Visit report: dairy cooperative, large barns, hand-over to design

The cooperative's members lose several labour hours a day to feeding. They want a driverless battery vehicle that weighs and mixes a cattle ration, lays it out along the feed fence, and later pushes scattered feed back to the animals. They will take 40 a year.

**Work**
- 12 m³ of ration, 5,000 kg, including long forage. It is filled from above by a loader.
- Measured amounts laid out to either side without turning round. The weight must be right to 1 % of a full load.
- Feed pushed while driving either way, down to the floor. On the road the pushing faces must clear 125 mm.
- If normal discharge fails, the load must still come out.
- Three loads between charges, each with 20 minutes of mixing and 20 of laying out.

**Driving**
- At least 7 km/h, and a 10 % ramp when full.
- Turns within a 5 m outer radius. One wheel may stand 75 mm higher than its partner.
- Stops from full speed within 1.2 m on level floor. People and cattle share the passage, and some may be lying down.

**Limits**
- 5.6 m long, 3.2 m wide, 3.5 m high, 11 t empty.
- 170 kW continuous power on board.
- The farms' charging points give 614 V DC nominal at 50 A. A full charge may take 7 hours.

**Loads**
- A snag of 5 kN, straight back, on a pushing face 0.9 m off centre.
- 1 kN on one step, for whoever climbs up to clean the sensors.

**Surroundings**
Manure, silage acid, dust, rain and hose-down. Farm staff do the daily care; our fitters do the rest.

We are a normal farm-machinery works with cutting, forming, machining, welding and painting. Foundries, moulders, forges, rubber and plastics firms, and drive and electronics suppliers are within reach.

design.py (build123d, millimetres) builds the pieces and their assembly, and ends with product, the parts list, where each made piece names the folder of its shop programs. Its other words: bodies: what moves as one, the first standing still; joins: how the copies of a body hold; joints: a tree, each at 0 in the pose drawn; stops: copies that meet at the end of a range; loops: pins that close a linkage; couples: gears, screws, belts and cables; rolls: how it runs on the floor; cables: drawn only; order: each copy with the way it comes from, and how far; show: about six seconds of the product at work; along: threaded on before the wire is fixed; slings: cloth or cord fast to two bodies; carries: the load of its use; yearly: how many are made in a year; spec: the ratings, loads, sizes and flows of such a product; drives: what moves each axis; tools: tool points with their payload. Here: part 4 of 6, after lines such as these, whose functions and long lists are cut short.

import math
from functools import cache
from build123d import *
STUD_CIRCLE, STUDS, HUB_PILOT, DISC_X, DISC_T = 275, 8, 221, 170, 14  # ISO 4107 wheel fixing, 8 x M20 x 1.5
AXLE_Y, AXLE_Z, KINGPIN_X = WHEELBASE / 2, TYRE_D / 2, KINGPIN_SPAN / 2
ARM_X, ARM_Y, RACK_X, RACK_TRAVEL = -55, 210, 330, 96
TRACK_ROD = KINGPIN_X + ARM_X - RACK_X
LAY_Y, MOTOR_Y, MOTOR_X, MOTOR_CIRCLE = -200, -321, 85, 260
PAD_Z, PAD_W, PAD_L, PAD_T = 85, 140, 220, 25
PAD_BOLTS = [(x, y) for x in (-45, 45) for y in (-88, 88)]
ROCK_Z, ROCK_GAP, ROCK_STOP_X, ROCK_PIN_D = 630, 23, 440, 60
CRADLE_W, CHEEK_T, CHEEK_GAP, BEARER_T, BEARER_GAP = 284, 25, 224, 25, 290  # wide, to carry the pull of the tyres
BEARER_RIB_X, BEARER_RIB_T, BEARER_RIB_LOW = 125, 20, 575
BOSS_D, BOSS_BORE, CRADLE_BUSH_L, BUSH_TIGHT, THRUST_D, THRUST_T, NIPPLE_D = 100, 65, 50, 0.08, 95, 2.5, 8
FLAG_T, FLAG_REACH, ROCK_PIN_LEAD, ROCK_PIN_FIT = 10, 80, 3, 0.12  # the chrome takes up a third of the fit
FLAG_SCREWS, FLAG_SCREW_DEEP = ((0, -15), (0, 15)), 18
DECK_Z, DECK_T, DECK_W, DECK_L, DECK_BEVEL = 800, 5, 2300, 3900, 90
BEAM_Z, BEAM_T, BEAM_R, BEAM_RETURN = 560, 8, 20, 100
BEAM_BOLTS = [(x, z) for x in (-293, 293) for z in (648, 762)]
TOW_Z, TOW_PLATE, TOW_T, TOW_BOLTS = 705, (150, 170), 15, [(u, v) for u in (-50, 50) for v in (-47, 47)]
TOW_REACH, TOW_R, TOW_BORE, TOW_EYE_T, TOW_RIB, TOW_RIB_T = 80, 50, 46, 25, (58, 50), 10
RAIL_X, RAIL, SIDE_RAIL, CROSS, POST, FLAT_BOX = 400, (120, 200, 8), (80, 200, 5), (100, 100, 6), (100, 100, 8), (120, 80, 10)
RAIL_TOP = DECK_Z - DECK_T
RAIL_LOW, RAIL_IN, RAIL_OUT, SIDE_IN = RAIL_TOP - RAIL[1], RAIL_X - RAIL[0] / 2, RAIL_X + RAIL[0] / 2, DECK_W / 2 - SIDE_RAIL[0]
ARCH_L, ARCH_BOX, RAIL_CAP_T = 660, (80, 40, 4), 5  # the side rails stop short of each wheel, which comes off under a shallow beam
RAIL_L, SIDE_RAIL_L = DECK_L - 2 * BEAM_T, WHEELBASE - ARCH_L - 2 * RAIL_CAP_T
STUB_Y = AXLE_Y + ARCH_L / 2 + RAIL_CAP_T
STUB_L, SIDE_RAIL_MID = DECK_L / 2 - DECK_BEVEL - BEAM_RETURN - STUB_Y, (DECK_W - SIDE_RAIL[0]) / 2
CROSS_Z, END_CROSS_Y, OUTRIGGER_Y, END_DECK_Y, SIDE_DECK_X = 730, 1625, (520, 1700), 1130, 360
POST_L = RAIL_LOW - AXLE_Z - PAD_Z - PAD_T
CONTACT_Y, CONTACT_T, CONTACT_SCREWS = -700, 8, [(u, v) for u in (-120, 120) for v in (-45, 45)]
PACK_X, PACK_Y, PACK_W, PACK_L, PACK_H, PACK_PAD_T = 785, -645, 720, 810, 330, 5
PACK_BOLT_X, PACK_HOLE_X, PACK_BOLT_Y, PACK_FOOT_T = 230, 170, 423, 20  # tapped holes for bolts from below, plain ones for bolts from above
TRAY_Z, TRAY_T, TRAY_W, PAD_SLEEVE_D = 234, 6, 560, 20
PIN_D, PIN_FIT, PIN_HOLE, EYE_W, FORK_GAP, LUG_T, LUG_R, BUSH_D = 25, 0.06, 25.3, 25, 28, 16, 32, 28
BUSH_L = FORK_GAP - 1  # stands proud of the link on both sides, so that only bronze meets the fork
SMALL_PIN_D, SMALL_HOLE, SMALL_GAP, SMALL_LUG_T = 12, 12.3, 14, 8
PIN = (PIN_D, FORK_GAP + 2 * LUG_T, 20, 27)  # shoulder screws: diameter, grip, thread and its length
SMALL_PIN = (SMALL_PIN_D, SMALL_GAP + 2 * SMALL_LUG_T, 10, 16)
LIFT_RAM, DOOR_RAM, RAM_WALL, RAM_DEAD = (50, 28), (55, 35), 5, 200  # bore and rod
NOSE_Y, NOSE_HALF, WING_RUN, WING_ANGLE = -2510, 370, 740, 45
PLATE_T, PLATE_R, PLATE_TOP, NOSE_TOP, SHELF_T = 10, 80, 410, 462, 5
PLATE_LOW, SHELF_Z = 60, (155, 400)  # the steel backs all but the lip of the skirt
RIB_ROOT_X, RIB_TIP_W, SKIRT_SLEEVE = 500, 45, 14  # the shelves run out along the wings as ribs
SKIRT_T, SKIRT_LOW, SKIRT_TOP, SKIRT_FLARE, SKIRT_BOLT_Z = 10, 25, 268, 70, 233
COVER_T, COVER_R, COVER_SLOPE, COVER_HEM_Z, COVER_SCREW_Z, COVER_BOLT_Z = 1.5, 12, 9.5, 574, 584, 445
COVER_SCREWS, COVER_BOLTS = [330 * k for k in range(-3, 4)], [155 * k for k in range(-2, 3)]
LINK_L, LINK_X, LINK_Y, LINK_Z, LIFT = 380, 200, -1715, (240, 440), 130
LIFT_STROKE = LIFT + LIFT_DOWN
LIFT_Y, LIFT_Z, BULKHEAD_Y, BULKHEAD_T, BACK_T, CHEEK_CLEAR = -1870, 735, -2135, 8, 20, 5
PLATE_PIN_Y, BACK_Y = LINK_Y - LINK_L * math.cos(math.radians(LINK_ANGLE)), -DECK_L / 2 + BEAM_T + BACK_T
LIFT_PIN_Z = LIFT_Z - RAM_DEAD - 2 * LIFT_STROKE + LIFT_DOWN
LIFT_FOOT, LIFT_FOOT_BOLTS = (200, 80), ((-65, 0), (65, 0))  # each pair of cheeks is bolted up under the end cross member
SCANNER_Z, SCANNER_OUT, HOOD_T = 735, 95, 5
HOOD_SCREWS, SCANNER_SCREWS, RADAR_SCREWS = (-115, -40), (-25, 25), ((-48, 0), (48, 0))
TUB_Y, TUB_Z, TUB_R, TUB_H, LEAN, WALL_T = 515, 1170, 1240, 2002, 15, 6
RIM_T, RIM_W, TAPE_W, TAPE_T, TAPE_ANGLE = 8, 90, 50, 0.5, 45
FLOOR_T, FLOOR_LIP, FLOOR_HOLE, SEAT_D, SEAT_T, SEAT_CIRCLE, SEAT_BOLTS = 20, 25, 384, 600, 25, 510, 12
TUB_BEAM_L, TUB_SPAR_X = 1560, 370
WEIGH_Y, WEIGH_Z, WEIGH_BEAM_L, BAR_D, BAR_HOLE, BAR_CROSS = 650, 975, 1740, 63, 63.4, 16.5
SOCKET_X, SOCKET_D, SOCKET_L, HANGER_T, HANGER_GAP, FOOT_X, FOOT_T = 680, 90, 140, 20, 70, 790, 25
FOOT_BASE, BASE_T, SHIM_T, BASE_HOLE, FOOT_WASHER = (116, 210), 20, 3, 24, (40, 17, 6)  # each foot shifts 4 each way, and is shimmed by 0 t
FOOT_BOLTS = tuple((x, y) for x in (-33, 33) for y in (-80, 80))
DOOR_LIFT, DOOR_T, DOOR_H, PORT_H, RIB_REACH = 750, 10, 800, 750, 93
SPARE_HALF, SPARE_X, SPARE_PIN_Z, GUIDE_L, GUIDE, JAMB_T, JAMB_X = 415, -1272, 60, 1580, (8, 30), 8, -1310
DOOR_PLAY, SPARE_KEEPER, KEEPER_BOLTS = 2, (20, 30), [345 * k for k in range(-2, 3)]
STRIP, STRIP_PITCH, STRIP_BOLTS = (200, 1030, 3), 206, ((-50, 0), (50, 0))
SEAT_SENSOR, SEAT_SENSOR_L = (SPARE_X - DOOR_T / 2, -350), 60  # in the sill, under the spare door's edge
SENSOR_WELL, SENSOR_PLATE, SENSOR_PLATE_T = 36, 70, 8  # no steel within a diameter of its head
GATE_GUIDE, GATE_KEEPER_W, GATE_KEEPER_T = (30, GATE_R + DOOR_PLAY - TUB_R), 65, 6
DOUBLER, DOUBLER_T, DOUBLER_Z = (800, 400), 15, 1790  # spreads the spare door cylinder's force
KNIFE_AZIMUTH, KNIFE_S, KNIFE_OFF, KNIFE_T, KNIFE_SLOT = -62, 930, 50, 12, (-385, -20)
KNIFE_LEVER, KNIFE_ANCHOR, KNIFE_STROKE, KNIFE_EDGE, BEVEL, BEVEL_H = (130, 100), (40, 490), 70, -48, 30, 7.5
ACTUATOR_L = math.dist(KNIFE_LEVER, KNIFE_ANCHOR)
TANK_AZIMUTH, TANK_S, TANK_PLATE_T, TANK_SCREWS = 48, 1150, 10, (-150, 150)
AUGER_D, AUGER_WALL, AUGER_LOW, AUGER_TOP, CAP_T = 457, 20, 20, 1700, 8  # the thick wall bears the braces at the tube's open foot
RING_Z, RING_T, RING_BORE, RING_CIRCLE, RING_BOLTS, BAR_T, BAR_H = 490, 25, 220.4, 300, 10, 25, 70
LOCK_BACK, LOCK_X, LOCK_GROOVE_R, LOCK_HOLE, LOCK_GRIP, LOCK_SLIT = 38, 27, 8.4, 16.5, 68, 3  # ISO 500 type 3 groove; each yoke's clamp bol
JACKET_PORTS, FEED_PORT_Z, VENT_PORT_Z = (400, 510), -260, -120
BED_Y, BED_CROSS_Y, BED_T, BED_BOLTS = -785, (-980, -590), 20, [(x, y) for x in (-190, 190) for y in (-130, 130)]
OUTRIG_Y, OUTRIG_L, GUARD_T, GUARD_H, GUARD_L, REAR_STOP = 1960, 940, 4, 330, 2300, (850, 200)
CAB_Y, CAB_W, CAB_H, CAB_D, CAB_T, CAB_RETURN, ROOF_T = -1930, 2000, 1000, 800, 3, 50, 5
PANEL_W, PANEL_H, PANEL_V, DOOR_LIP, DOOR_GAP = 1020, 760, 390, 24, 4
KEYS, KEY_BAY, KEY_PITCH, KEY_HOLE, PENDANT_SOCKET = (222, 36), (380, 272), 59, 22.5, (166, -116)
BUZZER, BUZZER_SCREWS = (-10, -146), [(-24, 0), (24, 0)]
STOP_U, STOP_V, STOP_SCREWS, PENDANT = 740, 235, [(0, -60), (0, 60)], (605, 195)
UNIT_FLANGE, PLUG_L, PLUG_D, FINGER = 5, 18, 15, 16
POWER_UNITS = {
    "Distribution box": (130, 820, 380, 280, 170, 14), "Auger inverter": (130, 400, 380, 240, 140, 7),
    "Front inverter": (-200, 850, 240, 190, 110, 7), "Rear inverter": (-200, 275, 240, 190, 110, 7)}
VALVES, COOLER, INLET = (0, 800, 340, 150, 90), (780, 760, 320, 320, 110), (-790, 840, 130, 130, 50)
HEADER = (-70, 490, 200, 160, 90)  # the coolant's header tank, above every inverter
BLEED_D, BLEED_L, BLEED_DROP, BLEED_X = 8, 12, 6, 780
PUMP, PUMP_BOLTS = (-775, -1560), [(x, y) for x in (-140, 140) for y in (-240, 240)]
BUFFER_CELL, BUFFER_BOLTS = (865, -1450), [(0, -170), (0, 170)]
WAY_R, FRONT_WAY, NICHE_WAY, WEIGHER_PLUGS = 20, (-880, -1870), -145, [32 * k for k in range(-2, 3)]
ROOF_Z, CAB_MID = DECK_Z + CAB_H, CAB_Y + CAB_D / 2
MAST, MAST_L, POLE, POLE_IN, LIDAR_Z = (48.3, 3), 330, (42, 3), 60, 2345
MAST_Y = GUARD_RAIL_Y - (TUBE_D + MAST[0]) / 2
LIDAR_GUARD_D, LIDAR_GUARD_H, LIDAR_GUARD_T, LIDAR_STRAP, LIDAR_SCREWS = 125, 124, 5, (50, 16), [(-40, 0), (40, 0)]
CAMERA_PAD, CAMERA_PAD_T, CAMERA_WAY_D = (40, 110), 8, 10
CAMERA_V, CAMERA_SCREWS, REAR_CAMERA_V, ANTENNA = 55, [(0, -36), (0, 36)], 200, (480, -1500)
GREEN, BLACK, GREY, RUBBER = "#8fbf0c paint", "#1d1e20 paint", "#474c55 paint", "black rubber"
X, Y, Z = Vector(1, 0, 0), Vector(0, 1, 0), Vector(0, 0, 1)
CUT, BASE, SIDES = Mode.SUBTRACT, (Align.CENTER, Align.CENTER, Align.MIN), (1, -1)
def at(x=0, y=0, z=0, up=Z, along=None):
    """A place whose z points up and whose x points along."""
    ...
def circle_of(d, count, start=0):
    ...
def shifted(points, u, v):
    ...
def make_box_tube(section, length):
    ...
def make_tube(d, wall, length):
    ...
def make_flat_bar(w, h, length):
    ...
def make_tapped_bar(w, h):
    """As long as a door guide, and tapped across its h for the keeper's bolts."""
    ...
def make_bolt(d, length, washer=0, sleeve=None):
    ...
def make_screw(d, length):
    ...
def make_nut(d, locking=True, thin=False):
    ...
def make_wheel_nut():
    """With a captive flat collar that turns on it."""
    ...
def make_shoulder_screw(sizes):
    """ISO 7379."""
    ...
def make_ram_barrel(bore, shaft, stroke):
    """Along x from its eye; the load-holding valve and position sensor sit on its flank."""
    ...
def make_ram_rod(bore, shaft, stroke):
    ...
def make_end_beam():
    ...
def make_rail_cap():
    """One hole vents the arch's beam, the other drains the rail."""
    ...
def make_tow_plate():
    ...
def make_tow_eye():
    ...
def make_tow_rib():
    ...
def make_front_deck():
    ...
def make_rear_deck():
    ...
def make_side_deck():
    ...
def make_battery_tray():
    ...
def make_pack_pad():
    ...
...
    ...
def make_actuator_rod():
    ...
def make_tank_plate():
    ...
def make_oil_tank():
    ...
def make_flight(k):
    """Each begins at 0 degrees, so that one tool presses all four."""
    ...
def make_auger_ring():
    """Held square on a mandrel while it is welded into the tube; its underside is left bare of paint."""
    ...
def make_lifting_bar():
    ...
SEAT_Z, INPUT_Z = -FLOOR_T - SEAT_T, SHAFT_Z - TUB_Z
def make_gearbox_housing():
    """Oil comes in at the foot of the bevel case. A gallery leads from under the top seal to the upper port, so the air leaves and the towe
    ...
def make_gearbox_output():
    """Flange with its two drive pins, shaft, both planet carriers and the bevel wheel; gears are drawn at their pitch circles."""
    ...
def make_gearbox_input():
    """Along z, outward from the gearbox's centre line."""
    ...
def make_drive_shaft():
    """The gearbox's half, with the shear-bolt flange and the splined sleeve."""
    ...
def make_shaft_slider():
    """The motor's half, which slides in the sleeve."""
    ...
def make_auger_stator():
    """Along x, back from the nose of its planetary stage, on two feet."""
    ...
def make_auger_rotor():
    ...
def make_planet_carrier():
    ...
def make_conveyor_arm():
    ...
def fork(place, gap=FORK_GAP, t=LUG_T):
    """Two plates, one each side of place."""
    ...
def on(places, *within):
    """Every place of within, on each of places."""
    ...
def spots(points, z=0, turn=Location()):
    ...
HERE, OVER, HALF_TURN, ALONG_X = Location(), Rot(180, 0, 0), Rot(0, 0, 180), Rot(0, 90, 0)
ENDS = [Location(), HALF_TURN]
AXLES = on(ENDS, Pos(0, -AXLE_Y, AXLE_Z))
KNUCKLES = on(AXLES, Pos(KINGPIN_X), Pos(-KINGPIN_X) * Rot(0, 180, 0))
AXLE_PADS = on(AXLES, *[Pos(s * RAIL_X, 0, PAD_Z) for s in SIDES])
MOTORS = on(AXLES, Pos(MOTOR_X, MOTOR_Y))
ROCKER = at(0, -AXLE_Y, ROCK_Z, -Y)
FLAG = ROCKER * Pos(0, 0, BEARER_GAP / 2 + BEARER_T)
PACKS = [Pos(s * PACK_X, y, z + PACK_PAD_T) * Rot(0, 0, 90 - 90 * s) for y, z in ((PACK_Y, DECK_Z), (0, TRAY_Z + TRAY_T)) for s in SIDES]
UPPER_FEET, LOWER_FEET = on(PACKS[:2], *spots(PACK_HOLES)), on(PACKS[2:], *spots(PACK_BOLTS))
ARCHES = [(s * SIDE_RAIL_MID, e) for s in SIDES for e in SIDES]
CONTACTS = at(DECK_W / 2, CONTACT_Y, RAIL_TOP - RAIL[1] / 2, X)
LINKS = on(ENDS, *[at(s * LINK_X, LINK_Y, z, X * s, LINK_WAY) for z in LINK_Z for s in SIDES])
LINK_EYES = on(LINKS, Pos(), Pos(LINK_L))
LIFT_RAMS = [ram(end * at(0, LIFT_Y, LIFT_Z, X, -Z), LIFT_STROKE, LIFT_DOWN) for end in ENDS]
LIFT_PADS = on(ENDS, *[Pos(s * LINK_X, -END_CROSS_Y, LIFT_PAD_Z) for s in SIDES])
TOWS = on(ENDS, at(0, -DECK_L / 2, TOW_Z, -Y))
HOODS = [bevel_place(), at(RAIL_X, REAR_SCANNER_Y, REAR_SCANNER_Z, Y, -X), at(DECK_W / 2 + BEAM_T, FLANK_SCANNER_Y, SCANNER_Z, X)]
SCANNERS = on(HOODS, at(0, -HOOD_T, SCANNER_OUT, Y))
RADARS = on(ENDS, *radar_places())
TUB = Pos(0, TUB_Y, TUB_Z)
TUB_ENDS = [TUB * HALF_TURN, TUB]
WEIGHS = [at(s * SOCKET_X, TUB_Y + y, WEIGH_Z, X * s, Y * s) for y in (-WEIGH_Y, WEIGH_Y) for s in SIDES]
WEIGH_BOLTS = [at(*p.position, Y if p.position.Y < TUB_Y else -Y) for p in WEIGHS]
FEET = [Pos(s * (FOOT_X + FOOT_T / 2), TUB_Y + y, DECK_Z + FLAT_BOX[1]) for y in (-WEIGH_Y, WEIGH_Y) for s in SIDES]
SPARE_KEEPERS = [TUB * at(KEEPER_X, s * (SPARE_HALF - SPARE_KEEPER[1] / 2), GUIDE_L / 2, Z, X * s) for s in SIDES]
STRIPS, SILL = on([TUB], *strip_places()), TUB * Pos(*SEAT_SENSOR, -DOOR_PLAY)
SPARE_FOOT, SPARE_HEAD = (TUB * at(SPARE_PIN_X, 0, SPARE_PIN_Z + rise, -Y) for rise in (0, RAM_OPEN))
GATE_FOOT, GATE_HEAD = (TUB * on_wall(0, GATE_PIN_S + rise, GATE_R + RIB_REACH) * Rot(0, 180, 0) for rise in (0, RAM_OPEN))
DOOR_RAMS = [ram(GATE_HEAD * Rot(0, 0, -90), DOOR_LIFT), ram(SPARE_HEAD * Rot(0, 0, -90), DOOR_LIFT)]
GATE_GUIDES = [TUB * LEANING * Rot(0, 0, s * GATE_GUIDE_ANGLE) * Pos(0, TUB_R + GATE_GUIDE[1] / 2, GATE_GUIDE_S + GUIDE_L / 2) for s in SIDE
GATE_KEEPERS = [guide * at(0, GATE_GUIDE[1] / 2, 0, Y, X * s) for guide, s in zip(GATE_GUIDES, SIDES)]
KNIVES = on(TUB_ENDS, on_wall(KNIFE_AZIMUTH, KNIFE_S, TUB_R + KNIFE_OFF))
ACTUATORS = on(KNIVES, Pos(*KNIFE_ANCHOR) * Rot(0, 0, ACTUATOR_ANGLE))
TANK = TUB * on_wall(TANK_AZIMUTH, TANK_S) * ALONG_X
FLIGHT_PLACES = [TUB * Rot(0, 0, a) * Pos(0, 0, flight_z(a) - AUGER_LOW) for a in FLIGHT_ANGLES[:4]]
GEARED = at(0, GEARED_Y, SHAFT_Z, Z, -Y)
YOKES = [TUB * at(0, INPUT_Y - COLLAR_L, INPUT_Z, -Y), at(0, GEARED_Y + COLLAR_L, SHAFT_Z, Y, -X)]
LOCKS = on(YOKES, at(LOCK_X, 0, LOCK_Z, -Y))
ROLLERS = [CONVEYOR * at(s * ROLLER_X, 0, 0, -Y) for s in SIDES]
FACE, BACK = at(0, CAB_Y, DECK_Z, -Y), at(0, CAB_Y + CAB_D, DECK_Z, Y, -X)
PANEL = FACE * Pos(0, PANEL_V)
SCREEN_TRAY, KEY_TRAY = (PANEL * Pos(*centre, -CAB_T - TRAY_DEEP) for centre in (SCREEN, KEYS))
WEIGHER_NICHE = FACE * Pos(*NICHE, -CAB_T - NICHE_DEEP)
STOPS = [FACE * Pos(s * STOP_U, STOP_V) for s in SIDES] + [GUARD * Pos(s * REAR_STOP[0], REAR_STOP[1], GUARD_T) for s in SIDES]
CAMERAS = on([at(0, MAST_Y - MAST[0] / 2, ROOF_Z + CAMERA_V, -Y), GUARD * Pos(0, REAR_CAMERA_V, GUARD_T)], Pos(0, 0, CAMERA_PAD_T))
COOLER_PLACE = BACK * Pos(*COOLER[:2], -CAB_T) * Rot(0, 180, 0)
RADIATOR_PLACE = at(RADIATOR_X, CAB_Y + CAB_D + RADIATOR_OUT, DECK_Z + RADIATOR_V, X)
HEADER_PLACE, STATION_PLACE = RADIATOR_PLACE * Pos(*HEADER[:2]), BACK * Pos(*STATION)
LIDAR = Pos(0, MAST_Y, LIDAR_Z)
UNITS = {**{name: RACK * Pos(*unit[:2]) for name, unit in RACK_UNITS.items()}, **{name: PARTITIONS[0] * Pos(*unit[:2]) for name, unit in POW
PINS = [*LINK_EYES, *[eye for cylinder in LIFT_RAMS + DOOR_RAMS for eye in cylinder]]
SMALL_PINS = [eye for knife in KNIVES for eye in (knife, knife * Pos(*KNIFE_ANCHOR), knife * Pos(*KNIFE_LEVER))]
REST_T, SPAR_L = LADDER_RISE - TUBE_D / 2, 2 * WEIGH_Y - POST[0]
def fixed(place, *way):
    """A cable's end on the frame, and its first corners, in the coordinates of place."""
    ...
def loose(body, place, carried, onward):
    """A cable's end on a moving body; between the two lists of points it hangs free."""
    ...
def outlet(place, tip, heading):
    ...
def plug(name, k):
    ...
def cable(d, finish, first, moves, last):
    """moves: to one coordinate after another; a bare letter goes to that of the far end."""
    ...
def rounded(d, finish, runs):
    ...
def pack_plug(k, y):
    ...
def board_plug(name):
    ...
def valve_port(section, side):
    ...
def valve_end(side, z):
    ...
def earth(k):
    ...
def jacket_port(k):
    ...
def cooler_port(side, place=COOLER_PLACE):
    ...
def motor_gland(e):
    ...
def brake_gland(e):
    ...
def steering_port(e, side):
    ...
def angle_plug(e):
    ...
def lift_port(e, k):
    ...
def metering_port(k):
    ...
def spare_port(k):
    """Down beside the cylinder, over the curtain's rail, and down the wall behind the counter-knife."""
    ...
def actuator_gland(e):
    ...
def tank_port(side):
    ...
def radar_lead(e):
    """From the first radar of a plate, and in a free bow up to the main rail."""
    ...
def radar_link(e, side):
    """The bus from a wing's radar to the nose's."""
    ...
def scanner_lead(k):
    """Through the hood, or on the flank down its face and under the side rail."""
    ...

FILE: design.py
def bleed_line():
    """From the top of the highest inverter, through the cabinet's back, up to the header tank."""
    _, _, _, h, depth, _ = POWER_UNITS["Front inverter"]
    return cable(BLEED_D, COOLANT, outlet(UNITS["Front inverter"], (0, h / 2 - BLEED_DROP, depth + BLEED_L), Z), f"x{BLEED_X} y z",
                 outlet(HEADER_PLACE, (0, HEADER[3] / 2 - 20, HEADER[4] + BLEED_L), Z))


def stop_lead(k):
    return outlet(STOPS[k], (0, 0, 0), -Z * 50) if k < 2 else outlet(STOPS[k], (0, -77, 26), -Y)


def weigher_plug(k):
    u = WEIGHER_PLUGS[k]
    return fixed(WEIGHER_NICHE, (u, -115, CAB_T + 35), (u, NICHE_WAY, CAB_T + 35), (u, NICHE_WAY, -20))


def weigh_gland(k):
    return outlet(WEIGHS[k], (0, 0, FOOT_X + FOOT_T - SOCKET_X + 30.5), Z)


def down_mast(place, y, *way):
    return [("frame", fixed(place, *way)[0][1] + [Vector(0, MAST_Y + y, ROOF_Z - 30)])]


def jumper(first, second, rise=16):
    """The bus from one fitting of the control door to the next."""
    step = Vector(second.position.X - first.position.X, 0, second.position.Z - first.position.Z).normalized() * 4
    a, b, y = first.position + step, second.position - step, max(first.position.Y, second.position.Y) + rise
    return rounded(4, RUBBER, [("control door", [a, Vector(a.X, y, a.Z), Vector(b.X, y, b.Z), b])])


def door_loom(lane, *way):
    """Over the back of the control door, then down its hinge line, where it twists as the door opens."""
    x = PANEL_W / 2 - 50 - 20 * lane
    last = Vector(x, way[-1].Y, way[-1].Z)
    return [("control door", [*way, last, Vector(x, last.Y, DECK_Z + 230)]), *fixed(HERE, (x - 20, CAB_Y + 45, DECK_Z + 90), (x - 20, CAB_Y + 45, DECK_Z + 45), (x - 20, CAB_Y + 90, DECK_Z + 45))]


BEND, RAM_PORTS = 3.3, (62, 83, 104)  # bend radius in diameters; hose, sensor, hose
KEY_CHAIN = [KEY_TRAY * at(column * (-1) ** row * KEY_PITCH, (1.5 - row) * KEY_PITCH, CAB_T - 45, -Z) for row in range(4) for column in (2.5, 1.5, 0.5, -0.5, -1.5, -2.5)]
SOCKET_BACK, BUZZER_BACK = KEY_TRAY * at(*PENDANT_SOCKET, CAB_T - 10, -Z), PANEL * at(*BUZZER, 0, -Z)
STOP_LOOM = [SOCKET_BACK.position + Vector(3, y, -3) for y in (0, 90)]
SCREEN_LOOM = fixed(SCREEN_TRAY, (60, 70, CAB_T - 42), (60, 70, CAB_T - 80))[0][1]
SOCKET_TIP, CORD_Y, CORD_LOW = (KEY_TRAY * Pos(*PENDANT_SOCKET, CAB_T + 26)).position, CAB_Y - 36, COVER_SCREW_Z + 8
ORANGE, RED, EARTH, COOLANT, HOSE = "#f06a14 rubber", "#c8201c rubber", "#9fc61a rubber", "#2b5fb8 rubber", "black rubber"

# Rails
#   The controller holds their mean to 170 kW. Charged through the inlet or the contacts, 50 A; both stay dead until their pilot is made.
#   The rail floats, watched by the insulation monitor. Each screen bonds its unit to the box, and straps bond the box, cabinet, chassis and tub.
#   24 V, 125 A: converter and buffer battery, then the fuse box, whose main relay the main switch holds, by two cores of the door's loom. 5 V, 0.5 A: made on the valve board.
#   24 V for drives, 50 A: from the fuse box through the drive contactor, which the safety relay holds, to the valve board and both counter-knife actuators.
#   Oil, 160 bar, 25 l/min: power pack, valve bank, cooler, all in the vented left bay, whose hoses never enter the two sealed bays. The valve board switches the twelve coils, 1.2 A each.
#   If the pump fails, the pack's hand pump feeds the same line past a check valve, and the spare door's section is held open by its hand override.
#   Coolant, 13 l/min in hose of 13 bore, which loses 0.4 bar: from the radiator's pump through the five inverters and the auger motor's jacket, and back.
#   The header tank feeds the radiator's top from above all of them; the highest inverter vents to it, and the others are bled at their nipples on filling.
# Drives
#   Traction motors: front and rear inverters, 68 A (136 at peak), 3 x 16 mm2; their brakes and resolvers: the same inverters, 8 mm cable. Auger motor: auger inverter, 130 A (195 at peak), 3 x 35 mm2, and resolver cable.
#   Pump motor: pump inverter, 20 A. Belt motor: belt inverter, 12 A. Counter-knife actuators, 10 A: drive contactor, through which the controller's CAN runs to them.
#   Fans and coolant pump (4 and 8 A): vehicle controller.
# Inputs
#   Kingpin and cylinder sensors, buttons, the pendant's joystick, weigher: vehicle controller. Load cells: weigher. Cell monitors: battery manager.
#   Lidar and cameras: Ethernet switch. Antennas, inertial unit, touchscreen: navigation computer.
#   Four stop boxes, the stop and enabling buttons of the pendant and of the door station (each on a cable of its own), three scanners, two buses of three radars and the spare door's seat sensor: safety relay, each on two channels.
#   It opens the 614 V contactors and the drive contactor, and takes the torque off all inverters, so that the brakes close and the valves shut.
#   Scanners (a standing person) guard both ends and both flanks, and radars (a lying one) the floor from the leading plate's lip to 2 m ahead; the stop from 2.2 m/s takes 0.9 m.
#   The flank fields end ahead of the streams of feed, and the rear field begins behind them. The radar of a wing that ploughs feed is muted once the robot has started, and only below 0.3 m/s.
#   The spare door is for emergencies and service: while it is off its seat, the relay lets the auger and the pump run only as long as the door station's enabling button is held.
# Cables and hoses are clipped to the frame every 300 mm, and each ends in the plug or gland of its unit; the clips are not drawn
CABLES = [
    cable(18, ORANGE, plug("Distribution box", 10), "z1400 y-1150 z850 y-1280 x390 y x260 z", pack_plug(0, -120)),
    cable(18, ORANGE, pack_plug(0, 120), "x320 z600 y z", pack_plug(2, -120)),
    cable(18, ORANGE, pack_plug(2, 120), "", pack_plug(3, -120)),
    cable(18, ORANGE, pack_plug(3, 120), "x-320 z660 y z", pack_plug(1, -120)),
    cable(18, ORANGE, pack_plug(1, 120), "x-210 z840 y-1300 x z980 y-1160 z1400 y", plug("Distribution box", 11)),
    cable(28, ORANGE, plug("Auger inverter", 3), "z940 x390 y-990 z1200 x z", outlet(GEARED, (565, 195, 40), X)),
    cable(22, ORANGE, plug("Front inverter", 2), "z1200 y-1600 z910 y x", motor_gland(0)),
    cable(22, ORANGE, plug("Rear inverter", 2), "z880 y-1400 x390 y-210 x170 z660 x320 y1230 x y", motor_gland(1)),
    cable(22, ORANGE, plug("Distribution box", 5), "z1370 y-1160 x850 z950 x y", plug("Auger inverter", 1)),
    cable(18, ORANGE, plug("Distribution box", 1), "z1400 x820 y x", plug("Front inverter", 5)),
    cable(18, ORANGE, plug("Distribution box", 3), "z1380 x830 y z900 x", plug("Rear inverter", 5)),
    cable(16, ORANGE, plug("Distribution box", 7), "z1400 x900 z x", outlet(BACK, (*INLET[:2], -30), -Z)),
    cable(16, ORANGE, plug("Distribution box", 9), "z1400 x580 y-1200 z910 x320 y-1070 z800 y z", fixed(CONTACTS, (0, -60, CONTACT_T + 14), (0, -125, CONTACT_T + 14), (0, -125, -150))),
    cable(10, ORANGE, plug("Distribution box", 0), "z1420 x720 z1070 y-1450 z930 x520 z1000 y-1600 x z850 y", plug("Voltage converter", 0)),
    cable(10, ORANGE, plug("Distribution box", 2), "z1410 x730 y-1440 z840 x500 z910 x410 y-1600 x z850 y", plug("Pump inverter", 1)),
    cable(10, ORANGE, plug("Distribution box", 4), "z1380 y-1580 z960 y-1470 x540 y-1570 z850 x y", plug("Belt inverter", 1)),
    cable(12, ORANGE, plug("Pump inverter", 2), "z820 y-1520 x-510 z1400 x-670 z y-1760 x", outlet(Pos(*PUMP, DECK_Z), (0, -155, 425), -Y)),
    cable(12, ORANGE, plug("Belt inverter", 2), "z840 y-1590 x540 z990 y-1180 z900 x400 y-60 z810 y1090 x670 z900 y1410 z y", outlet(ROLLERS[0], (-330, 108, 505), -X)),
    cable(8, EARTH, plug("Distribution box", 12), "z1430 x670 z1370 y-1150 z810 y-1700 x z870 y", earth(0)),
    cable(8, EARTH, plug("Distribution box", 13), "z1420 x580 y-1720 z x640 y", earth(1)),
    cable(8, EARTH, earth(2), "z1000 x", earth(3)),

    cable(19, HOSE, outlet(Pos(*PUMP, DECK_Z), (-100, 160, 300), Z), "z y-1790 x", valve_end(1, 35)),
    cable(19, HOSE, valve_end(-1, 40), "y z1190 x", cooler_port(-1)),
    cable(19, HOSE, cooler_port(1), "z1220 x-830 y x", outlet(Pos(*PUMP, DECK_Z), (80, 160, 350), Z)),
    cable(13, HOSE, valve_port(0, -1), "x-730 z1360 x-580 y-1200 z930 x-720 y-1110 z1040 x420 z820 y-220 x320 z620 y x", steering_port(1, -1)),
    cable(13, HOSE, valve_port(0, 1), "x-750 z1260 y-1220 x-660 z950 y-1110 x-340 z810 y-790 x-250 y-520 z590 x-340 y x", steering_port(1, 1)),
    cable(13, HOSE, valve_port(1, -1), "x-720 z1230 y-1200 z1010 y-1110 x-320 z800 y-780 z x", steering_port(0, -1)),
    cable(13, HOSE, valve_port(1, 1), "x-740 z1240 y-1200 z1010 y-1110 z820 x-420 y-760 x-320 z x", steering_port(0, 1)),
    cable(13, HOSE, valve_port(2, -1), "x-740 z1390 x-910 y-1160 z940 x-800 y-1070 z1030 x-360 z850 y-210 x-230 z660 y-80 x-320 y1660 z570 y1750 z x", lift_port(1, 0)),
    cable(13, HOSE, valve_port(2, 1), "x-760 y-1390 z1290 x-670 y-1240 z970 x-800 y-1110 z1060 x-360 y-1020 z870 y-210 x-210 z y-100 x-320 y1570 x-50 y1760 x", lift_port(1, 2)),
    cable(13, HOSE, valve_port(3, -1), "x-720 z1470 x-580 y-1160 z990 x-670 y-1070 x-400 z840 y-210 z930 y-60 z820 x-940 y x", metering_port(0)),
    cable(13, HOSE, valve_port(3, 1), "x-740 z1430 x-580 z970 y-1200 x-670 y-1110 x-380 y-1020 z840 y-210 z930 y-60 z820 y1090 z950 y x", metering_port(2)),
    cable(13, HOSE, valve_port(4, -1), "x-760 y-1450 z1240 y-1190 z1010 y-1090 x-420 z840 y-220 x-890 y z x", spare_port(0)),
    cable(13, HOSE, valve_port(4, 1), "x-780 y-1450 z1240 y-1190 z1010 y-1070 x-420 y-980 z860 y-220 x-890 y-60 z y x", spare_port(2)),
    cable(13, HOSE, valve_port(5, -1), "x-870 y-1860 z770 x-480 z580 x-320 z y-1750 x", lift_port(0, 0)),
    cable(13, HOSE, valve_port(5, 1), "x-870 y-1880 z770 x-480 z570 x-150 y-1700 z720 x z", lift_port(0, 2)),
    cable(19, COOLANT, cooler_port(-1, RADIATOR_PLACE), "z1140 x300 z910 y-1220 x760 y x", plug("Auger inverter", 0)),
    cable(19, COOLANT, plug("Auger inverter", 6), "z1000 x760 y z880 x", plug("Rear inverter", 6)),
    cable(19, COOLANT, plug("Rear inverter", 0), "z900 x720 z1190 x", plug("Front inverter", 0)),
    cable(19, COOLANT, plug("Front inverter", 6), "z1360 y-1210 z950 y-1340 x z820 y", plug("Belt inverter", 5)),
    cable(19, COOLANT, plug("Belt inverter", 0), "z840 y-1820 x y", plug("Pump inverter", 0)),
    cable(19, COOLANT, plug("Pump inverter", 5), "z840 y-1340 x-300 y z", jacket_port(0)),
    cable(19, COOLANT, jacket_port(1), "x-240 z1150 x-50 y-1020 x y", cooler_port(1, RADIATOR_PLACE)),
    cable(19, COOLANT, outlet(HEADER_PLACE, (0, -HEADER[3] / 2 - PLUG_L, 35), -Y), "", outlet(RADIATOR_PLACE, (HEADER[0], COOLER[3] / 2 + PLUG_L, 35), Y)), bleed_line(),
    cable(16, HOSE, tank_port(1), "z930 x y770 z", outlet(TUB, (0, 195, VENT_PORT_Z), Y)),
    cable(16, HOSE, tank_port(-1), "z x", outlet(TUB, (0, 195, FEED_PORT_Z), Y)),

    cable(12, RED, plug("Voltage converter", 1), "z820 y-1790 x540 y-1470 z940 x700 y z1060 x", outlet(Pos(*BUFFER_CELL, DECK_Z), (-50, -110, 218), Z)),
    cable(12, RUBBER, plug("Voltage converter", 2), "z820 y-1590 x40 y-1680 x500 y z930 x730 z1060 x", outlet(Pos(*BUFFER_CELL, DECK_Z), (-50, 110, 218), Z)),
    cable(14, RUBBER, plug("Voltage converter", 3), "z820 y-1770 x-40 y z1120 x", plug("Fuse box", 2)),
    cable(8, RUBBER, plug("Fuse box", 1), "z1140 y-1740 x-250 y z1350 x", plug("Vehicle controller", 14)),
    cable(10, RUBBER, plug("Fuse box", 0), "z1100 x y-1760 z910 y", plug("Drive contactor", 3)),
    cable(8, RUBBER, plug("Drive contactor", 0), "z910 x-540 z y-1710 x", board_plug("supply")),
    cable(6, RUBBER, plug("Fuse box", 3), "z1150 y-1730 x y", plug("Navigation computer", 1)),
    cable(6, RUBBER, plug("Fuse box", 5), "z1140 y-1640 x10 y-1690 x y", plug("Safety relay", 0)),
    cable(6, RUBBER, plug("Fuse box", 4), "z1150 y-1700 x-80 y x", plug("Battery manager", 0)),
    cable(8, RUBBER, plug("Drive contactor", 1), "z820 x-240 y-1610 z880 y-1040 z820 y-540 x-420 y-210 z1090 x y", actuator_gland(0)),
    cable(8, RUBBER, plug("Drive contactor", 2), "z820 x20 z880 x140 z820 y-1180 x200 z890 y-60 z810 x y", actuator_gland(1)),
    cable(6, RUBBER, plug("Vehicle controller", 12), "z1360 y-1720 z1160 x z930 y", plug("Drive contactor", 4)),
    cable(6, RUBBER, plug("Vehicle controller", 8), "z1330 y-1690 x-250 z x", board_plug("bus")),
    cable(6, RUBBER, plug("Vehicle controller", 15), "z1370 y-1720 x y", plug("Navigation computer", 0)),
    cable(6, RUBBER, plug("Vehicle controller", 13), "z1360 y-1720 x-50 y z1150 x", plug("Battery manager", 1)),
    cable(6, RUBBER, plug("Vehicle controller", 0), "z1370 x-510 z1430 y-1430 x z", outlet(COOLER_PLACE, (0, 0, COOLER[4]), Z)),
    cable(6, RUBBER, plug("Vehicle controller", 1), "z1370 x-550 z950 y-1160 x-340 y-1070 z1070 y-1120 x480 z1210 x650 z x700 y", outlet(RADIATOR_PLACE, (0, 0, COOLER[4]), Z)),
    cable(8, RUBBER, plug("Vehicle controller", 11), "z1150 x-180 z880 y-1740 x y", plug("Pump inverter", 3)),
    cable(14, RUBBER, board_plug("coils"), "y-1700 x-490 y-1600 z1450 y-1500 x y-1750 z", valve_end(1, 72)),
    cable(8, RUBBER, plug("Pump inverter", 4), "z840 x", plug("Belt inverter", 3)),
    cable(8, RUBBER, plug("Belt inverter", 4), "z850 y-1610 x550 y-1490 x490 y z940 x580 z1030 x", plug("Auger inverter", 4)),
    cable(8, RUBBER, plug("Auger inverter", 2), "z1010 x700 z1070 y z930 x", plug("Rear inverter", 4)),
    cable(8, RUBBER, plug("Rear inverter", 1), "z930 x580 y-1860 z1500 y x", plug("Front inverter", 1)),
    cable(8, RUBBER, plug("Front inverter", 4), "z1440 x720 y-1430 z930 x490 y-1620 z1140 y x", plug("Safety relay", 15)),
    cable(8, RUBBER, plug("Safety relay", 14), "z1120 x520 y-1320 z930 x720 z1430 y x", plug("Distribution box", 6)),
    cable(6, RUBBER, plug("Safety relay", 1), "z1130 x y-1730 z930 y", plug("Drive contactor", 5)),
    cable(8, RUBBER, plug("Battery manager", 6), "z1100 x210 z880 x440 z820 y z930 x720 z1400 x", plug("Distribution box", 8)),
    cable(8, RUBBER, plug("Auger inverter", 5), "z970 x560 z860 x360 y-920 z x", outlet(GEARED, (565, 195, -30), X)),
    cable(8, RUBBER, plug("Front inverter", 3), "z1340 x590 y-1580 z1010 y-1430 z950 x250 z610 y z", brake_gland(0)),
    cable(8, RUBBER, plug("Rear inverter", 3), "z860 x580 y-1320 x340 y-1050 x260 z790 y-70 x-330 z650 y1610 z580 x y1670 z", brake_gland(1)),
    cable(6, RUBBER, plug("Battery manager", 5), "z1150 y-1720 z1100 y-1660 x210 z820 y-1180 x290 z900 y-1030 x370 y z", pack_plug(0, 0)),
    cable(6, RUBBER, plug("Battery manager", 2), "z1100 y-1750 z810 y-1610 x-280 z920 y z", pack_plug(1, 0)),
    cable(6, RUBBER, plug("Battery manager", 4), "z1110 y-1700 x200 z1060 y-1650 z820 y-1160 x250 z870 y-1050 z790 y-530 z590 x340 y z", pack_plug(2, 0)),
    cable(6, RUBBER, plug("Battery manager", 3), "z1150 y-1740 z910 x80 y-1640 z810 y-1240 x-260 z850 y-920 z580 x-380 y z", pack_plug(3, 0)),
    cable(8, RUBBER, plug("Vehicle controller", 10), "z1340 y-1710 x-200 y-1650 x550 y-1830 z x", door_loom(0, *fixed(KEY_CHAIN[0], (0, 5, 0), (0, 5, 30))[0][1])),
    cable(6, RUBBER, plug("Vehicle controller", 2), "z1370 y-1690 x-550 z940 y-1160 x-300 y-990 z890 x-360 y-230 z1060 x-1090 y x", spare_port(1)),
    cable(6, RUBBER, plug("Vehicle controller", 3), "z1300 x-540 y-1180 z950 x-300 y-980 z900 x-350 y-60 z820 x-400 y1090 z900 y1530 x z960 y", metering_port(1)),
    cable(6, RUBBER, plug("Vehicle controller", 4), "z1250 y-1690 x-490 y-1610 x280 z1010 y-1540 z760 x320 z y-1780 x", lift_port(0, 1)),
    cable(6, RUBBER, plug("Vehicle controller", 5), "z1270 x-540 z830 y-1170 x-370 y-910 x-300 z580 x-350 y1140 x-460 y1780 x-320 z x", lift_port(1, 1)),
    cable(6, RUBBER, plug("Vehicle controller", 6), "z1350 y-1690 x-190 y-1647 x550 z1000 y-1160 z830 x330 y-1100 z580 y-1150 x z660 y", angle_plug(0)),
    cable(6, RUBBER, plug("Vehicle controller", 7), "z1100 x-200 z855 y-1620 x-270 y-800 z670 y-90 x-330 z620 y1140 z x-460 y", angle_plug(1)),
    cable(6, RUBBER, plug("Vehicle controller", 9), "z1120 x-190 z820 y-1610 x-10 z900 x430 y-1450 x580 y-1690 x z", weigher_plug(0)),
    cable(6, RUBBER, weigher_plug(1), "y-1590 x620 z910 y-1320 x340 z830 x-250 y-220 x-420 z880 x-730 z x-870 y", weigh_gland(1)),
    cable(6, RUBBER, weigher_plug(2), "y-1580 x630 z900 y-1230 x440 z810 x-280 z860 y-970 z910 x-350 y-50 z810 x-410 y1090 x-870 z y", weigh_gland(3)),
    cable(6, RUBBER, weigher_plug(3), "y-1420 x720 z930 x370 y-1090 z x420 z900 y-60 z820 y1070 x880 y z", weigh_gland(2)),
    cable(6, RUBBER, weigher_plug(4), "y-1690 z820 x590 y-1210 z870 x540 y-1160 z920 x400 y-210 x450 z870 x880 y z", weigh_gland(0)),
    cable(6, RUBBER, plug("Safety relay", 13), "z1130 x500 y-1610 z920 y-1460 z840 x580 y z x", stop_lead(0)),
    cable(6, RUBBER, plug("Safety relay", 2), "z1120 y-1690 x-280 y-1647 x-530 z1410 y-1510 x-650 y-1570 x-590 z y x", stop_lead(1)),
    cable(6, RUBBER, plug("Safety relay", 9), "z1120 x490 z920 y-1610 x-260 z860 y-510 x-330 z790 y1090 z890 y1240 z810 y2430 z1140 y x", stop_lead(2)),
    cable(6, RUBBER, plug("Safety relay", 10), "z1110 y-1690 x390 y-1640 x470 z810 y-1160 x270 z860 y-1060 z790 y-70 x320 y1080 z890 y1240 z820 y2330 z870 y2430 z1150 y x", stop_lead(3)),
    cable(5, RUBBER, plug("Safety relay", 12), "z1130 y-1690 x480 z x", door_loom(2, *STOP_LOOM)),
    cable(8, RUBBER, plug("Safety relay", 3), "z850 y-1550 z570 x160 y-1920 x z710 y", scanner_lead(0)),
    cable(8, RUBBER, plug("Safety relay", 8), "z1100 x460 z820 y-1180 x370 z880 y-1080 z820 y-270 z900 y-60 z820 y1090 z900 y1590 x470 z840 y z780 x", scanner_lead(1)),
    cable(5, RUBBER, plug("Safety relay", 4), "z1110 x310 y-1730 z870 y-1640 z830 y-1550 z590 x y", radar_lead(0)),
    cable(6, RUBBER, plug("Safety relay", 5), "z1150 y-1720 z1320 y-1660 x-520 z1410 y-1430 x z", outlet(STATION_PLACE, (0, 0, 0), -Z * 50)),
    cable(5, RUBBER, plug("Safety relay", 6), "z1120 y-1750 z880 x240 y-1647 z840 y-1550 z740 y-1510 z780 x-330 z580 x-480 z620 y z580 x", radar_lead(1)),
    *[radar_link(e, side) for e in range(2) for side in SIDES],
    cable(8, RUBBER, plug("Safety relay", 7), "z1100 y-1740 x210 z850 y-1677 x270 y-1550 z580 x480 z640 y590 z700 x1060 y z", scanner_lead(2)),
    cable(5, RUBBER, plug("Safety relay", 11), "z1150 y-1720 x450 y-1660 z810 y-1220 x-285 z870 y-960 z920 x-350 y-220 z1050 x-1090 y x", outlet(SILL, (0, 0, -SEAT_SENSOR_L), -Z)),
    cable(6, RUBBER, plug("Navigation computer", 6), "z1370 y-1720 x y", plug("Ethernet switch", 0)),
    cable(6, RUBBER, plug("Navigation computer", 5), "z1360 y-1720 x110 y x", plug("Inertial unit", 0)),
    cable(8, RUBBER, plug("Navigation computer", 3), "z1350 x540 z y-1810 x", door_loom(1, *SCREEN_LOOM)),
    cable(5, RUBBER, plug("Navigation computer", 2), "z1370 y-1710 x-80 y-1640 x-140 z x y", fixed(HERE, (45 - ANTENNA[0], ANTENNA[1], ROOF_Z), (45 - ANTENNA[0], ANTENNA[1], ROOF_Z - 20))),
    cable(5, RUBBER, plug("Navigation computer", 4), "z1370 y-1710 x80 y-1650 x150 z x y", fixed(HERE, (ANTENNA[0] - 45, ANTENNA[1], ROOF_Z), (ANTENNA[0] - 45, ANTENNA[1], ROOF_Z - 20))),
    cable(8, RUBBER, plug("Ethernet switch", 1), "z1380 x150 z y x", down_mast(LIDAR, 6, (0, 6, LIDAR_GUARD_T))),
    cable(5, RUBBER, plug("Ethernet switch", 2), "z1390 y-1680 x160 z y x", down_mast(CAMERAS[0], -7, (0, 0, 0), (0, 0, 7 - MAST[0] / 2 - CAMERA_PAD_T))),
    cable(6, RUBBER, plug("Ethernet switch", 3), "z1360 x540 z1410 y-1170 z970 x490 z920 x390 y-30 z820 y1090 x330 z890 y1240 z810 y2430 z1140 y x-50 z", outlet(CAMERAS[1], (20, 0, 18), X)),
    *[jumper(a, b) for a, b in zip(KEY_CHAIN, KEY_CHAIN[1:])], jumper(KEY_CHAIN[-1], SOCKET_BACK), jumper(SOCKET_BACK, BUZZER_BACK, 70),
    cable(10, RUBBER, loose("control door", HERE, [SOCKET_TIP, SOCKET_TIP - Y * 5], [(SOCKET_TIP.X, CORD_Y, SOCKET_TIP.Z - 120), (SOCKET_TIP.X, CORD_Y, CORD_LOW)]),
          f"x{PANEL_W / 2} z{DECK_Z + PENDANT[1] + 160} x", outlet(FACE, (PENDANT[0], PENDANT[1] + 110, 30), Y)),
]


if __name__ == "__main__":
    assembly = Compound(children=[
        *[at(s * RAIL_X, 0, RAIL_TOP - RAIL[1] / 2, Y) * make_box_tube(RAIL, RAIL_L) for s in SIDES],  # Main rail
        *[at(s * SIDE_RAIL_MID, 0, RAIL_TOP - RAIL[1] / 2, Y) * make_box_tube(SIDE_RAIL, SIDE_RAIL_L) for s in SIDES],  # Side rail
        *[at(x, e * (STUB_Y + STUB_L / 2), RAIL_TOP - RAIL[1] / 2, Y) * make_box_tube(SIDE_RAIL, STUB_L) for x, e in ARCHES],  # Rail stub
        *[at(x, e * (AXLE_Y + s * (ARCH_L + RAIL_CAP_T) / 2), RAIL_TOP - RAIL[1] / 2, Y) * make_rail_cap() for x, e in ARCHES for s in SIDES],  # Rail cap
        *[at(x, e * AXLE_Y, RAIL_TOP - ARCH_BOX[1] / 2, Y) * make_box_tube(ARCH_BOX, ARCH_L) for x, e in ARCHES],  # Arch beam
        *[at(0, y, CROSS_Z, X) * make_box_tube(CROSS, 2 * RAIL_IN) for y in (*BED_CROSS_Y, -END_CROSS_Y, END_CROSS_Y, TUB_Y - WEIGH_Y, TUB_Y + WEIGH_Y)],  # Cross member
        *[at(s * (RAIL_OUT + SIDE_IN) / 2, e * y, RAIL_TOP - CROSS[1] / 2, X) * make_box_tube(CROSS, SIDE_IN - RAIL_OUT) for s in SIDES for y in OUTRIGGER_Y for e in SIDES],  # Outrigger
        *[end * make_end_beam() for end in ENDS],  # End beam
        *[p * make_pivot_bearer() for p in fork(ROCKER, BEARER_GAP, BEARER_T)],  # Pivot bearer
        *[at(s * BEARER_RIB_X, up=X) * make_bearer_rib() for s in SIDES],  # Bearer rib
        *[Pos(s * RAIL_X, AXLE_Y, RAIL_LOW - POST_L / 2) * make_box_tube(POST, POST_L) for s in SIDES],  # Axle post
        *[p * make_axle_pad() for p in AXLE_PADS],  # Axle pad
        *[Pos(s * PACK_X, 0, TRAY_Z) * make_battery_tray() for s in SIDES],  # Battery tray
        Pos(0, 0, RAIL_TOP) * make_front_deck(),  # Front deck-1
        Pos(0, 0, RAIL_TOP) * HALF_TURN * make_rear_deck(),  # Rear deck-1
        *[p * make_side_deck() for p in (Pos(0, 0, RAIL_TOP), Pos(0, 0, DECK_Z) * Rot(0, 180, 0))],  # Side deck
        Pos(0, BED_Y, DECK_Z - BED_T) * make_motor_bed(),  # Motor bed-1
        *[at(0, TUB_Y + y, DECK_Z + FLAT_BOX[1] / 2, X) * make_box_tube(FLAT_BOX, WEIGH_BEAM_L) for y in (-WEIGH_Y, WEIGH_Y)],  # Weigh beam
        *[p * make_weigh_pad() for p in FEET],  # Weigh pad
        *[at(s * RAIL_X, OUTRIG_Y, DECK_Z + FLAT_BOX[1] / 2, Y) * make_conveyor_arm() for s in SIDES],  # Conveyor arm
        *[p * make_scanner_hanger() for p in on(HOODS[1:], Pos(0, 0, -BEAM_T))],  # Scanner hanger
        *[p * make_lift_pad() for p in LIFT_PADS],  # Lift pad
        CONTACTS * make_contact_plate(),  # Contact plate-1
        CONTACTS * Pos(0, 0, CONTACT_T) * make_contact_block(),  # Contact block-1

        *[CONTACTS * p * make_screw(6, 12) for p in spots(CONTACT_SCREWS, CONTACT_T + UNIT_FLANGE)],  # Contact screw
        *[p * make_pack_pad() for p in on(PACKS, *on(ENDS, Pos(0, PACK_BOLT_Y, -PACK_PAD_T)))],  # Pack pad
        *[p * make_tube(PAD_SLEEVE_D, (PAD_SLEEVE_D - 13) / 2, PACK_PAD_T) for p in on(UPPER_FEET + LOWER_FEET, Pos(0, 0, -PACK_PAD_T))],  # Pad sleeve
        *[p * make_battery_pack() for p in PACKS],  # Battery pack
        *[p * make_bolt(12, 30) for p in on(LOWER_FEET, Pos(0, 0, -PACK_PAD_T - TRAY_T) * OVER)],  # Pack bolt
        *[p * make_bolt(12, 45) for p in on(UPPER_FEET, Pos(0, 0, PACK_FOOT_T))],  # Upper pack bolt
        *[p * make_nut(12, False) for p in on(UPPER_FEET, Pos(0, 0, -PACK_PAD_T - DECK_T) * OVER)],  # Pack nut

        *[p * make_cradle_cheek() for p in fork(ROCKER, CHEEK_GAP, CHEEK_T)],  # Cradle cheek
        ROCKER * make_cradle_boss(),  # Cradle boss-1
        ROCKER * at(BOSS_D / 2, up=X) * make_grease_nipple(),  # Grease nipple-1
        *[p * make_bush(BOSS_BORE, ROCK_PIN_D, CRADLE_BUSH_L, THRUST_D) for p in on([ROCKER, ROCKER * OVER], Pos(0, 0, CRADLE_W / 2 - CRADLE_BUSH_L))],  # Cradle bush
        FLAG * make_cradle_pin(),  # Cradle pin-1
        FLAG * make_pin_flag(),  # Pin flag-1
        *[FLAG * p * make_bolt(10, 25) for p in spots(FLAG_SCREWS, FLAG_T)],  # Flag screw
        FLAG * Pos(FLAG_REACH, 0, FLAG_T) * make_bolt(12, 30),  # Flag bolt-1
        *[p * make_axle_housing() for p in AXLES],  # Axle housing
        *[p * make_differential() for p in AXLES],  # Differential
        *[p * make_layshaft() for p in on(AXLES, Pos(0, LAY_Y))],  # Layshaft
        *[p * make_input_pinion() for p in on(AXLES, Pos(0, MOTOR_Y))],  # Input pinion
        *[p * make_steering_rod() for p in on(AXLES, Pos(0, ARM_Y))],  # Steering rod
        *[p * make_track_rod() for p in on(KNUCKLES, Pos(ARM_X - TRACK_ROD, ARM_Y))],  # Track rod
        *[p * make_knuckle() for p in KNUCKLES],  # Knuckle
        *[p * make_kingpin() for p in on(KNUCKLES, Pos(), OVER)],  # Kingpin
        *[p * make_angle_sensor() for p in KNUCKLES[::2]],  # Angle sensor
        *[p * make_half_shaft() for p in KNUCKLES],  # Half shaft
        *[p * make_sun_shaft() for p in KNUCKLES],  # Sun shaft
        *[p * make_taper_bearing(100, 150, 32) for p in on(KNUCKLES, Pos(100), Pos(170))],  # Hub bearing
        *[p * make_lip_seal(120, 160, 14) for p in on(KNUCKLES, Pos(82))],  # Hub seal
        *[p * make_hub() for p in KNUCKLES],  # Hub
        *[p * make_traction_stator() for p in MOTORS],  # Traction stator
        *[p * make_traction_rotor() for p in MOTORS],  # Traction rotor
        *[p * make_parking_brake() for p in MOTORS],  # Parking brake
        *[p * make_bolt(12, 30) for p in on(MOTORS, *[at(15, u, v, X) for u, v in circle_of(MOTOR_CIRCLE, 4, 45)])],  # Traction bolt
        *[p * make_bolt(20, 50) for p in on(AXLE_PADS, *spots(PAD_BOLTS, -PAD_T, OVER))],  # Axle bolt
        *[p * make_wheel_rim() for p in KNUCKLES],  # Wheel rim
        *[p * make_tyre() for p in KNUCKLES],  # Tyre
        *[p * make_wheel_nut() for p in on(KNUCKLES, *[at(DISC_X + DISC_T, u, v, X) for u, v in circle_of(STUD_CIRCLE, STUDS)])],  # Wheel nut

        *[p * make_lift_back() for p in on(ENDS, at(0, BACK_Y, 0, -Y))],  # Lift back
        *[p * make_lift_cheek() for p in on(ENDS, *fork(at(LINK_X, up=X)), *fork(at(-LINK_X, up=X)))],  # Lift cheek
        *[p * make_lift_lug() for p in on(ENDS, *fork(at(0, LIFT_Y, LIFT_Z, X, -Y)))],  # Lift lug
        *[p * make_lift_foot() for p in on(LIFT_PADS, Pos(0, 0, -LUG_T))],  # Lift foot
        *[p * make_bolt(16, 35) for p in on(LIFT_PADS, *spots(LIFT_FOOT_BOLTS, -LUG_T, OVER))],  # Lift bolt
        *[p * make_bolt(12, 25, 28) for p in on(ENDS, *[at(x, -DECK_L / 2, z, -Y) for x, z in BEAM_BOLTS])],  # Beam bolt
        *[p * make_tow_plate() for p in TOWS],  # Tow plate
        *[p * make_tow_eye() for p in on(TOWS, at(-TOW_EYE_T / 2, 0, TOW_T + TOW_REACH, X))],  # Tow eye
        *[p * make_tow_rib() for p in on(TOWS, *on(ENDS, at(TOW_EYE_T / 2, 0, TOW_T, -Y)))],  # Tow rib
        *[p * make_bolt(16, 40) for p in on(TOWS, *spots(TOW_BOLTS, TOW_T))],  # Tow bolt
        *[p * make_link() for p in LINKS],  # Link
        *[p * make_bush(BUSH_D, PIN_D, BUSH_L) for p in on(LINK_EYES, Pos(0, 0, -BUSH_L / 2))],  # Link bush
        *[barrel * make_ram_barrel(*LIFT_RAM, LIFT_STROKE) for barrel, _ in LIFT_RAMS],  # Lift barrel
        *[eye * make_ram_rod(*LIFT_RAM, LIFT_STROKE) for _, eye in LIFT_RAMS],  # Lift rod
        *[p * make_shoulder_screw(PIN) for p in on(PINS, Pos(0, 0, PIN[1] / 2))],  # Pin
        *[p * make_nut(PIN[2]) for p in on(PINS, Pos(0, 0, -PIN[1] / 2) * OVER)],  # Pin nut
        *[end * make_push_plate() for end in ENDS],  # Push plate
        *[p * make_plate_shelf() for p in on(ENDS, *[Pos(0, 0, z) for z in SHELF_Z])],  # Plate shelf
        *[p * make_bulkhead() for p in on(ENDS, at(0, BULKHEAD_Y, SHELF_Z[0] + SHELF_T, -Y))],  # Bulkhead
        *[p * make_plate_lug() for p in on(ENDS, *[q for s in SIDES for q in fork(at(s * LINK_X, PLATE_PIN_Y, LINK_Z[0] - LIFT / 2, X))])],  # Plate lug
        *[p * make_lift_arm() for p in on(ENDS, *fork(at(0, LIFT_Y, LIFT_PIN_Z, X, -Y)))],  # Lift arm
        *[end * make_skirt() for end in ENDS],  # Skirt
        *[p * make_bolt(10, 20, 34, (SKIRT_SLEEVE, SKIRT_T)) for p in on(ENDS, *skirt_bolts(SKIRT_T))],  # Skirt bolt
        *[end * make_hazard_tape() for end in ENDS],  # Hazard tape
        *[p * make_cover() for p in on(ENDS, cover_place())],  # Cover
        *[p * make_bolt(5, 10, 15) for p in on(ENDS, *[at(x, -DECK_L / 2 - COVER_T, COVER_SCREW_Z, -Y) for x in COVER_SCREWS])],  # Cover screw
        *[p * make_bolt(6, 10, 22) for p in on(ENDS, *[at(x, NOSE_Y - COVER_T, COVER_BOLT_Z, -Y) for x in COVER_BOLTS])],  # Cover bolt
        *[p * make_scanner_hood() for p in HOODS],  # Scanner hood
        *[p * make_screw(6, 12) for p in on(HOODS, *[Pos(0, v, HOOD_T) for v in HOOD_SCREWS])],  # Hood screw
        *[p * make_scanner_head() for p in SCANNERS],  # Scanner head
        *[p * make_scanner_base() for p in SCANNERS],  # Scanner base
        *[p * make_screw(5, 12) for p in on(SCANNERS, *[Pos(u, 0, HOOD_T) for u in SCANNER_SCREWS])],  # Scanner screw
        *[p * make_radar() for p in RADARS],  # Radar
        *[p * make_screw(5, 10) for p in on(RADARS, *spots(RADAR_SCREWS, 4))],  # Radar screw

        TUB * Pos(0, 0, -FLOOR_T) * make_tub_floor(),  # Tub floor-1
        TUB * Pos(0, 0, SEAT_Z) * make_seat_ring(),  # Seat ring-1
        *[TUB * at(0, y, -FLOOR_T - POST[1] / 2, X) * make_box_tube(POST, TUB_BEAM_L) for y in (-WEIGH_Y, WEIGH_Y)],  # Tub beam
        *[TUB * at(s * TUB_SPAR_X, 0, -FLOOR_T - POST[1] / 2, Y) * make_box_tube(POST, SPAR_L) for s in SIDES],  # Tub spar
        *[p * make_weigh_hanger() for weigh in WEIGHS for p in fork(weigh * HALF_TURN, HANGER_GAP, HANGER_T)],  # Weigh hanger
        *[p * make_sleeve(SOCKET_D, BAR_HOLE, SOCKET_L, BAR_CROSS) for p in WEIGHS],  # Weigh socket
        *[p * make_weigh_bar() for p in WEIGHS],  # Weigh bar
        *[p * make_bolt(16, 110) for p in on(WEIGH_BOLTS, Pos(0, 0, SOCKET_D / 2))],  # Weigh bolt
        *[p * make_nut(16) for p in on(WEIGH_BOLTS, Pos(0, 0, -SOCKET_D / 2) * OVER)],  # Weigh nut
        *[p * make_weigh_foot() for p in on(WEIGHS, Pos(0, 0, FOOT_X - SOCKET_X))],  # Weigh foot
        *[p * make_foot_base() for p in on(FEET, Pos(0, 0, BASE_T + SHIM_T))],  # Foot base
        *[p * make_foot_shim() for p in on(FEET, Pos(0, 0, BASE_T))],  # Foot shim
        *[p * make_tube(FOOT_WASHER[0], (FOOT_WASHER[0] - FOOT_WASHER[1]) / 2, FOOT_WASHER[2]) for p in on(FEET, *spots(FOOT_BOLTS, 2 * BASE_T + SHIM_T))],  # Foot washer
        *[p * make_bolt(16, 50) for p in on(FEET, *spots(FOOT_BOLTS, 2 * BASE_T + SHIM_T + FOOT_WASHER[2]))],  # Foot bolt
        TUB_ENDS[0] * make_tub_end(False),  # Tub front-1
        TUB_ENDS[1] * make_tub_end(True),  # Tub rear-1
        TUB * at(TUB_R - WALL_T, up=X) * make_tub_gore(0),  # Right gore-1
        TUB * at(-TUB_R, up=X) * make_tub_gore(PORT_H),  # Left gore-1
        *[p * make_rim() for p in on(TUB_ENDS, *on([Pos(0, 0, TUB_H + RIM_T / 2)], Pos(), Rot(0, 180, 0)))],  # Rim
        *[p * make_rim_tape() for p in TUB_ENDS],  # Rim tape
        *[TUB * p * make_door_jamb() for p in fork(at(up=-Y), 2 * SPARE_HALF, JAMB_T)],  # Door jamb
        TUB * Pos(0, 0, PORT_H + 10) * make_door_header(),  # Door header-1
        *[TUB * Pos(SPARE_X + DOOR_PLAY + GUIDE[0] / 2, s * (SPARE_HALF - GUIDE[1] / 2), GUIDE_L / 2) * make_flat_bar(*GUIDE, GUIDE_L) for s in SIDES],  # Spare guide
        *[p * make_tapped_bar(*SPARE_KEEPER) for p in SPARE_KEEPERS],  # Spare keeper
        *[p * make_bolt(10, 30) for p in on(SPARE_KEEPERS, *[at(0, SPARE_KEEPER[1] / 2 + JAMB_T, z, Y) for z in KEEPER_BOLTS])],  # Jamb bolt
        TUB * make_curtain_rail(),  # Curtain rail-1
        *[p * make_curtain_strip() for p in STRIPS],  # Curtain strip
        *[p * make_bolt(8, 10, 30) for p in on(STRIPS, *spots(STRIP_BOLTS, STRIP[2]))],  # Curtain bolt
        SILL * make_seat_sensor(),  # Seat sensor-1
        TUB * Pos(*SEAT_SENSOR, -FLOOR_T - SENSOR_PLATE_T) * make_sensor_plate(),  # Sensor plate-1
        TUB * Pos(*SEAT_SENSOR, -FLOOR_T) * make_sensor_collar(),  # Sensor collar-1
        TUB * Pos(*SEAT_SENSOR, -FLOOR_T - SENSOR_PLATE_T) * OVER * make_nut(12, False, True),  # Sensor nut-1
        TUB * at(-TUB_R, 0, DOUBLER_Z, -X) * make_wall_doubler(),  # Wall doubler-1
        TUB * at(SPARE_X - DOOR_T, up=X) * make_spare_door(),  # Spare door-1
        TUB * make_metering_door(),  # Metering door-1
        *[p * make_tapped_bar(*GATE_GUIDE) for p in GATE_GUIDES],  # Metering guide
        *[p * make_metering_keeper() for p in GATE_KEEPERS],  # Metering keeper
        *[p * make_bolt(10, 20) for p in on(GATE_KEEPERS, *[Pos(0, v, GATE_KEEPER_T) for v in KEEPER_BOLTS])],  # Keeper bolt
        *[p * make_door_rib() for p in fork(GATE_FOOT) + fork(SPARE_FOOT)],  # Door rib
        *[p * make_metering_lug() for p in fork(GATE_HEAD)],  # Metering lug
        *[p * make_spare_lug() for p in fork(SPARE_HEAD)],  # Spare lug
        *[barrel * make_ram_barrel(*DOOR_RAM, DOOR_LIFT) for barrel, _ in DOOR_RAMS],  # Door barrel
        *[eye * make_ram_rod(*DOOR_RAM, DOOR_LIFT) for _, eye in DOOR_RAMS],  # Door rod
        *[p * make_knife_cheek() for knife in KNIVES for p in fork(knife, SMALL_GAP, SMALL_LUG_T)],  # Knife cheek
        *[p * make_actuator_lug() for knife in KNIVES for p in fork(knife * Pos(*KNIFE_ANCHOR), SMALL_GAP, SMALL_LUG_T)],  # Actuator lug
        *[p * make_counter_knife() for p in on(KNIVES, Pos(0, 0, -KNIFE_T / 2))],  # Counter knife
        *[p * make_actuator_motor() for p in ACTUATORS],  # Actuator motor
        *[p * make_actuator_tube() for p in ACTUATORS],  # Actuator tube
        *[p * make_actuator_rod() for p in on(ACTUATORS, Pos(ACTUATOR_L))],  # Actuator rod
        *[p * make_shoulder_screw(SMALL_PIN) for p in on(SMALL_PINS, Pos(0, 0, SMALL_PIN[1] / 2))],  # Small pin
        *[p * make_nut(SMALL_PIN[2]) for p in on(SMALL_PINS, Pos(0, 0, -SMALL_PIN[1] / 2) * OVER)],  # Small pin nut
        TANK * make_tank_plate(),  # Tank plate-1
        TANK * Pos(0, 0, TANK_PLATE_T) * make_oil_tank(),  # Oil tank-1
        *[TANK * Pos(0, v, TANK_PLATE_T + 6) * make_bolt(8, 14) for v in TANK_SCREWS],  # Tank bolt

        TUB * make_gearbox_housing(),  # Gearbox housing-1
        TUB * make_gearbox_output(),  # Gearbox output-1
        TUB * at(0, 0, INPUT_Z, -Y) * make_gearbox_input(),  # Gearbox input-1
        *[TUB * Pos(0, 0, z) * Rot(0, -90, 0) * make_taper_bearing(140, 210, 45) for z in (250, 375)],  # Gearbox bearing
        TUB * Pos(0, 0, 422) * Rot(0, -90, 0) * make_lip_seal(180, 220, 15),  # Gearbox seal-1
        *[TUB * p * make_bolt(20, 45) for p in spots(circle_of(SEAT_CIRCLE, SEAT_BOLTS, 15), SEAT_Z - 25, OVER)],  # Gearbox bolt
        YOKES[0] * make_drive_shaft(),  # Drive shaft-1
        YOKES[1] * make_shaft_slider(),  # Shaft slider-1
        *[p * make_bolt(16, 90) for p in on(LOCKS, Pos(0, 0, LOCK_GRIP / 2))],  # Yoke bolt
        *[p * make_nut(16) for p in on(LOCKS, Pos(0, 0, -LOCK_GRIP / 2) * OVER)],  # Yoke nut
        GEARED * make_auger_stator(),  # Auger stator-1
        GEARED * make_auger_rotor(),  # Auger rotor-1
        GEARED * make_planet_carrier(),  # Planet carrier-1
        *[p * make_bolt(16, 40) for p in spots(shifted(BED_BOLTS, 0, BED_Y), DECK_Z + 20)],  # Motor bolt
        TUB * Pos(0, 0, AUGER_LOW) * make_tube(AUGER_D, AUGER_WALL, AUGER_TOP - AUGER_LOW),  # Auger tube-1
        TUB * Pos(0, 0, RING_Z) * make_auger_ring(),  # Auger ring-1
        TUB * at(0, 0, AUGER_TOP, -Y) * make_lifting_bar(),  # Lifting bar-1
        FLIGHT_PLACES[0] * make_flight(0),  # First flight-1
        FLIGHT_PLACES[1] * make_flight(1),  # Second flight-1
        FLIGHT_PLACES[2] * make_flight(2),  # Third flight-1
        FLIGHT_PLACES[3] * make_flight(3),  # Top flight-1
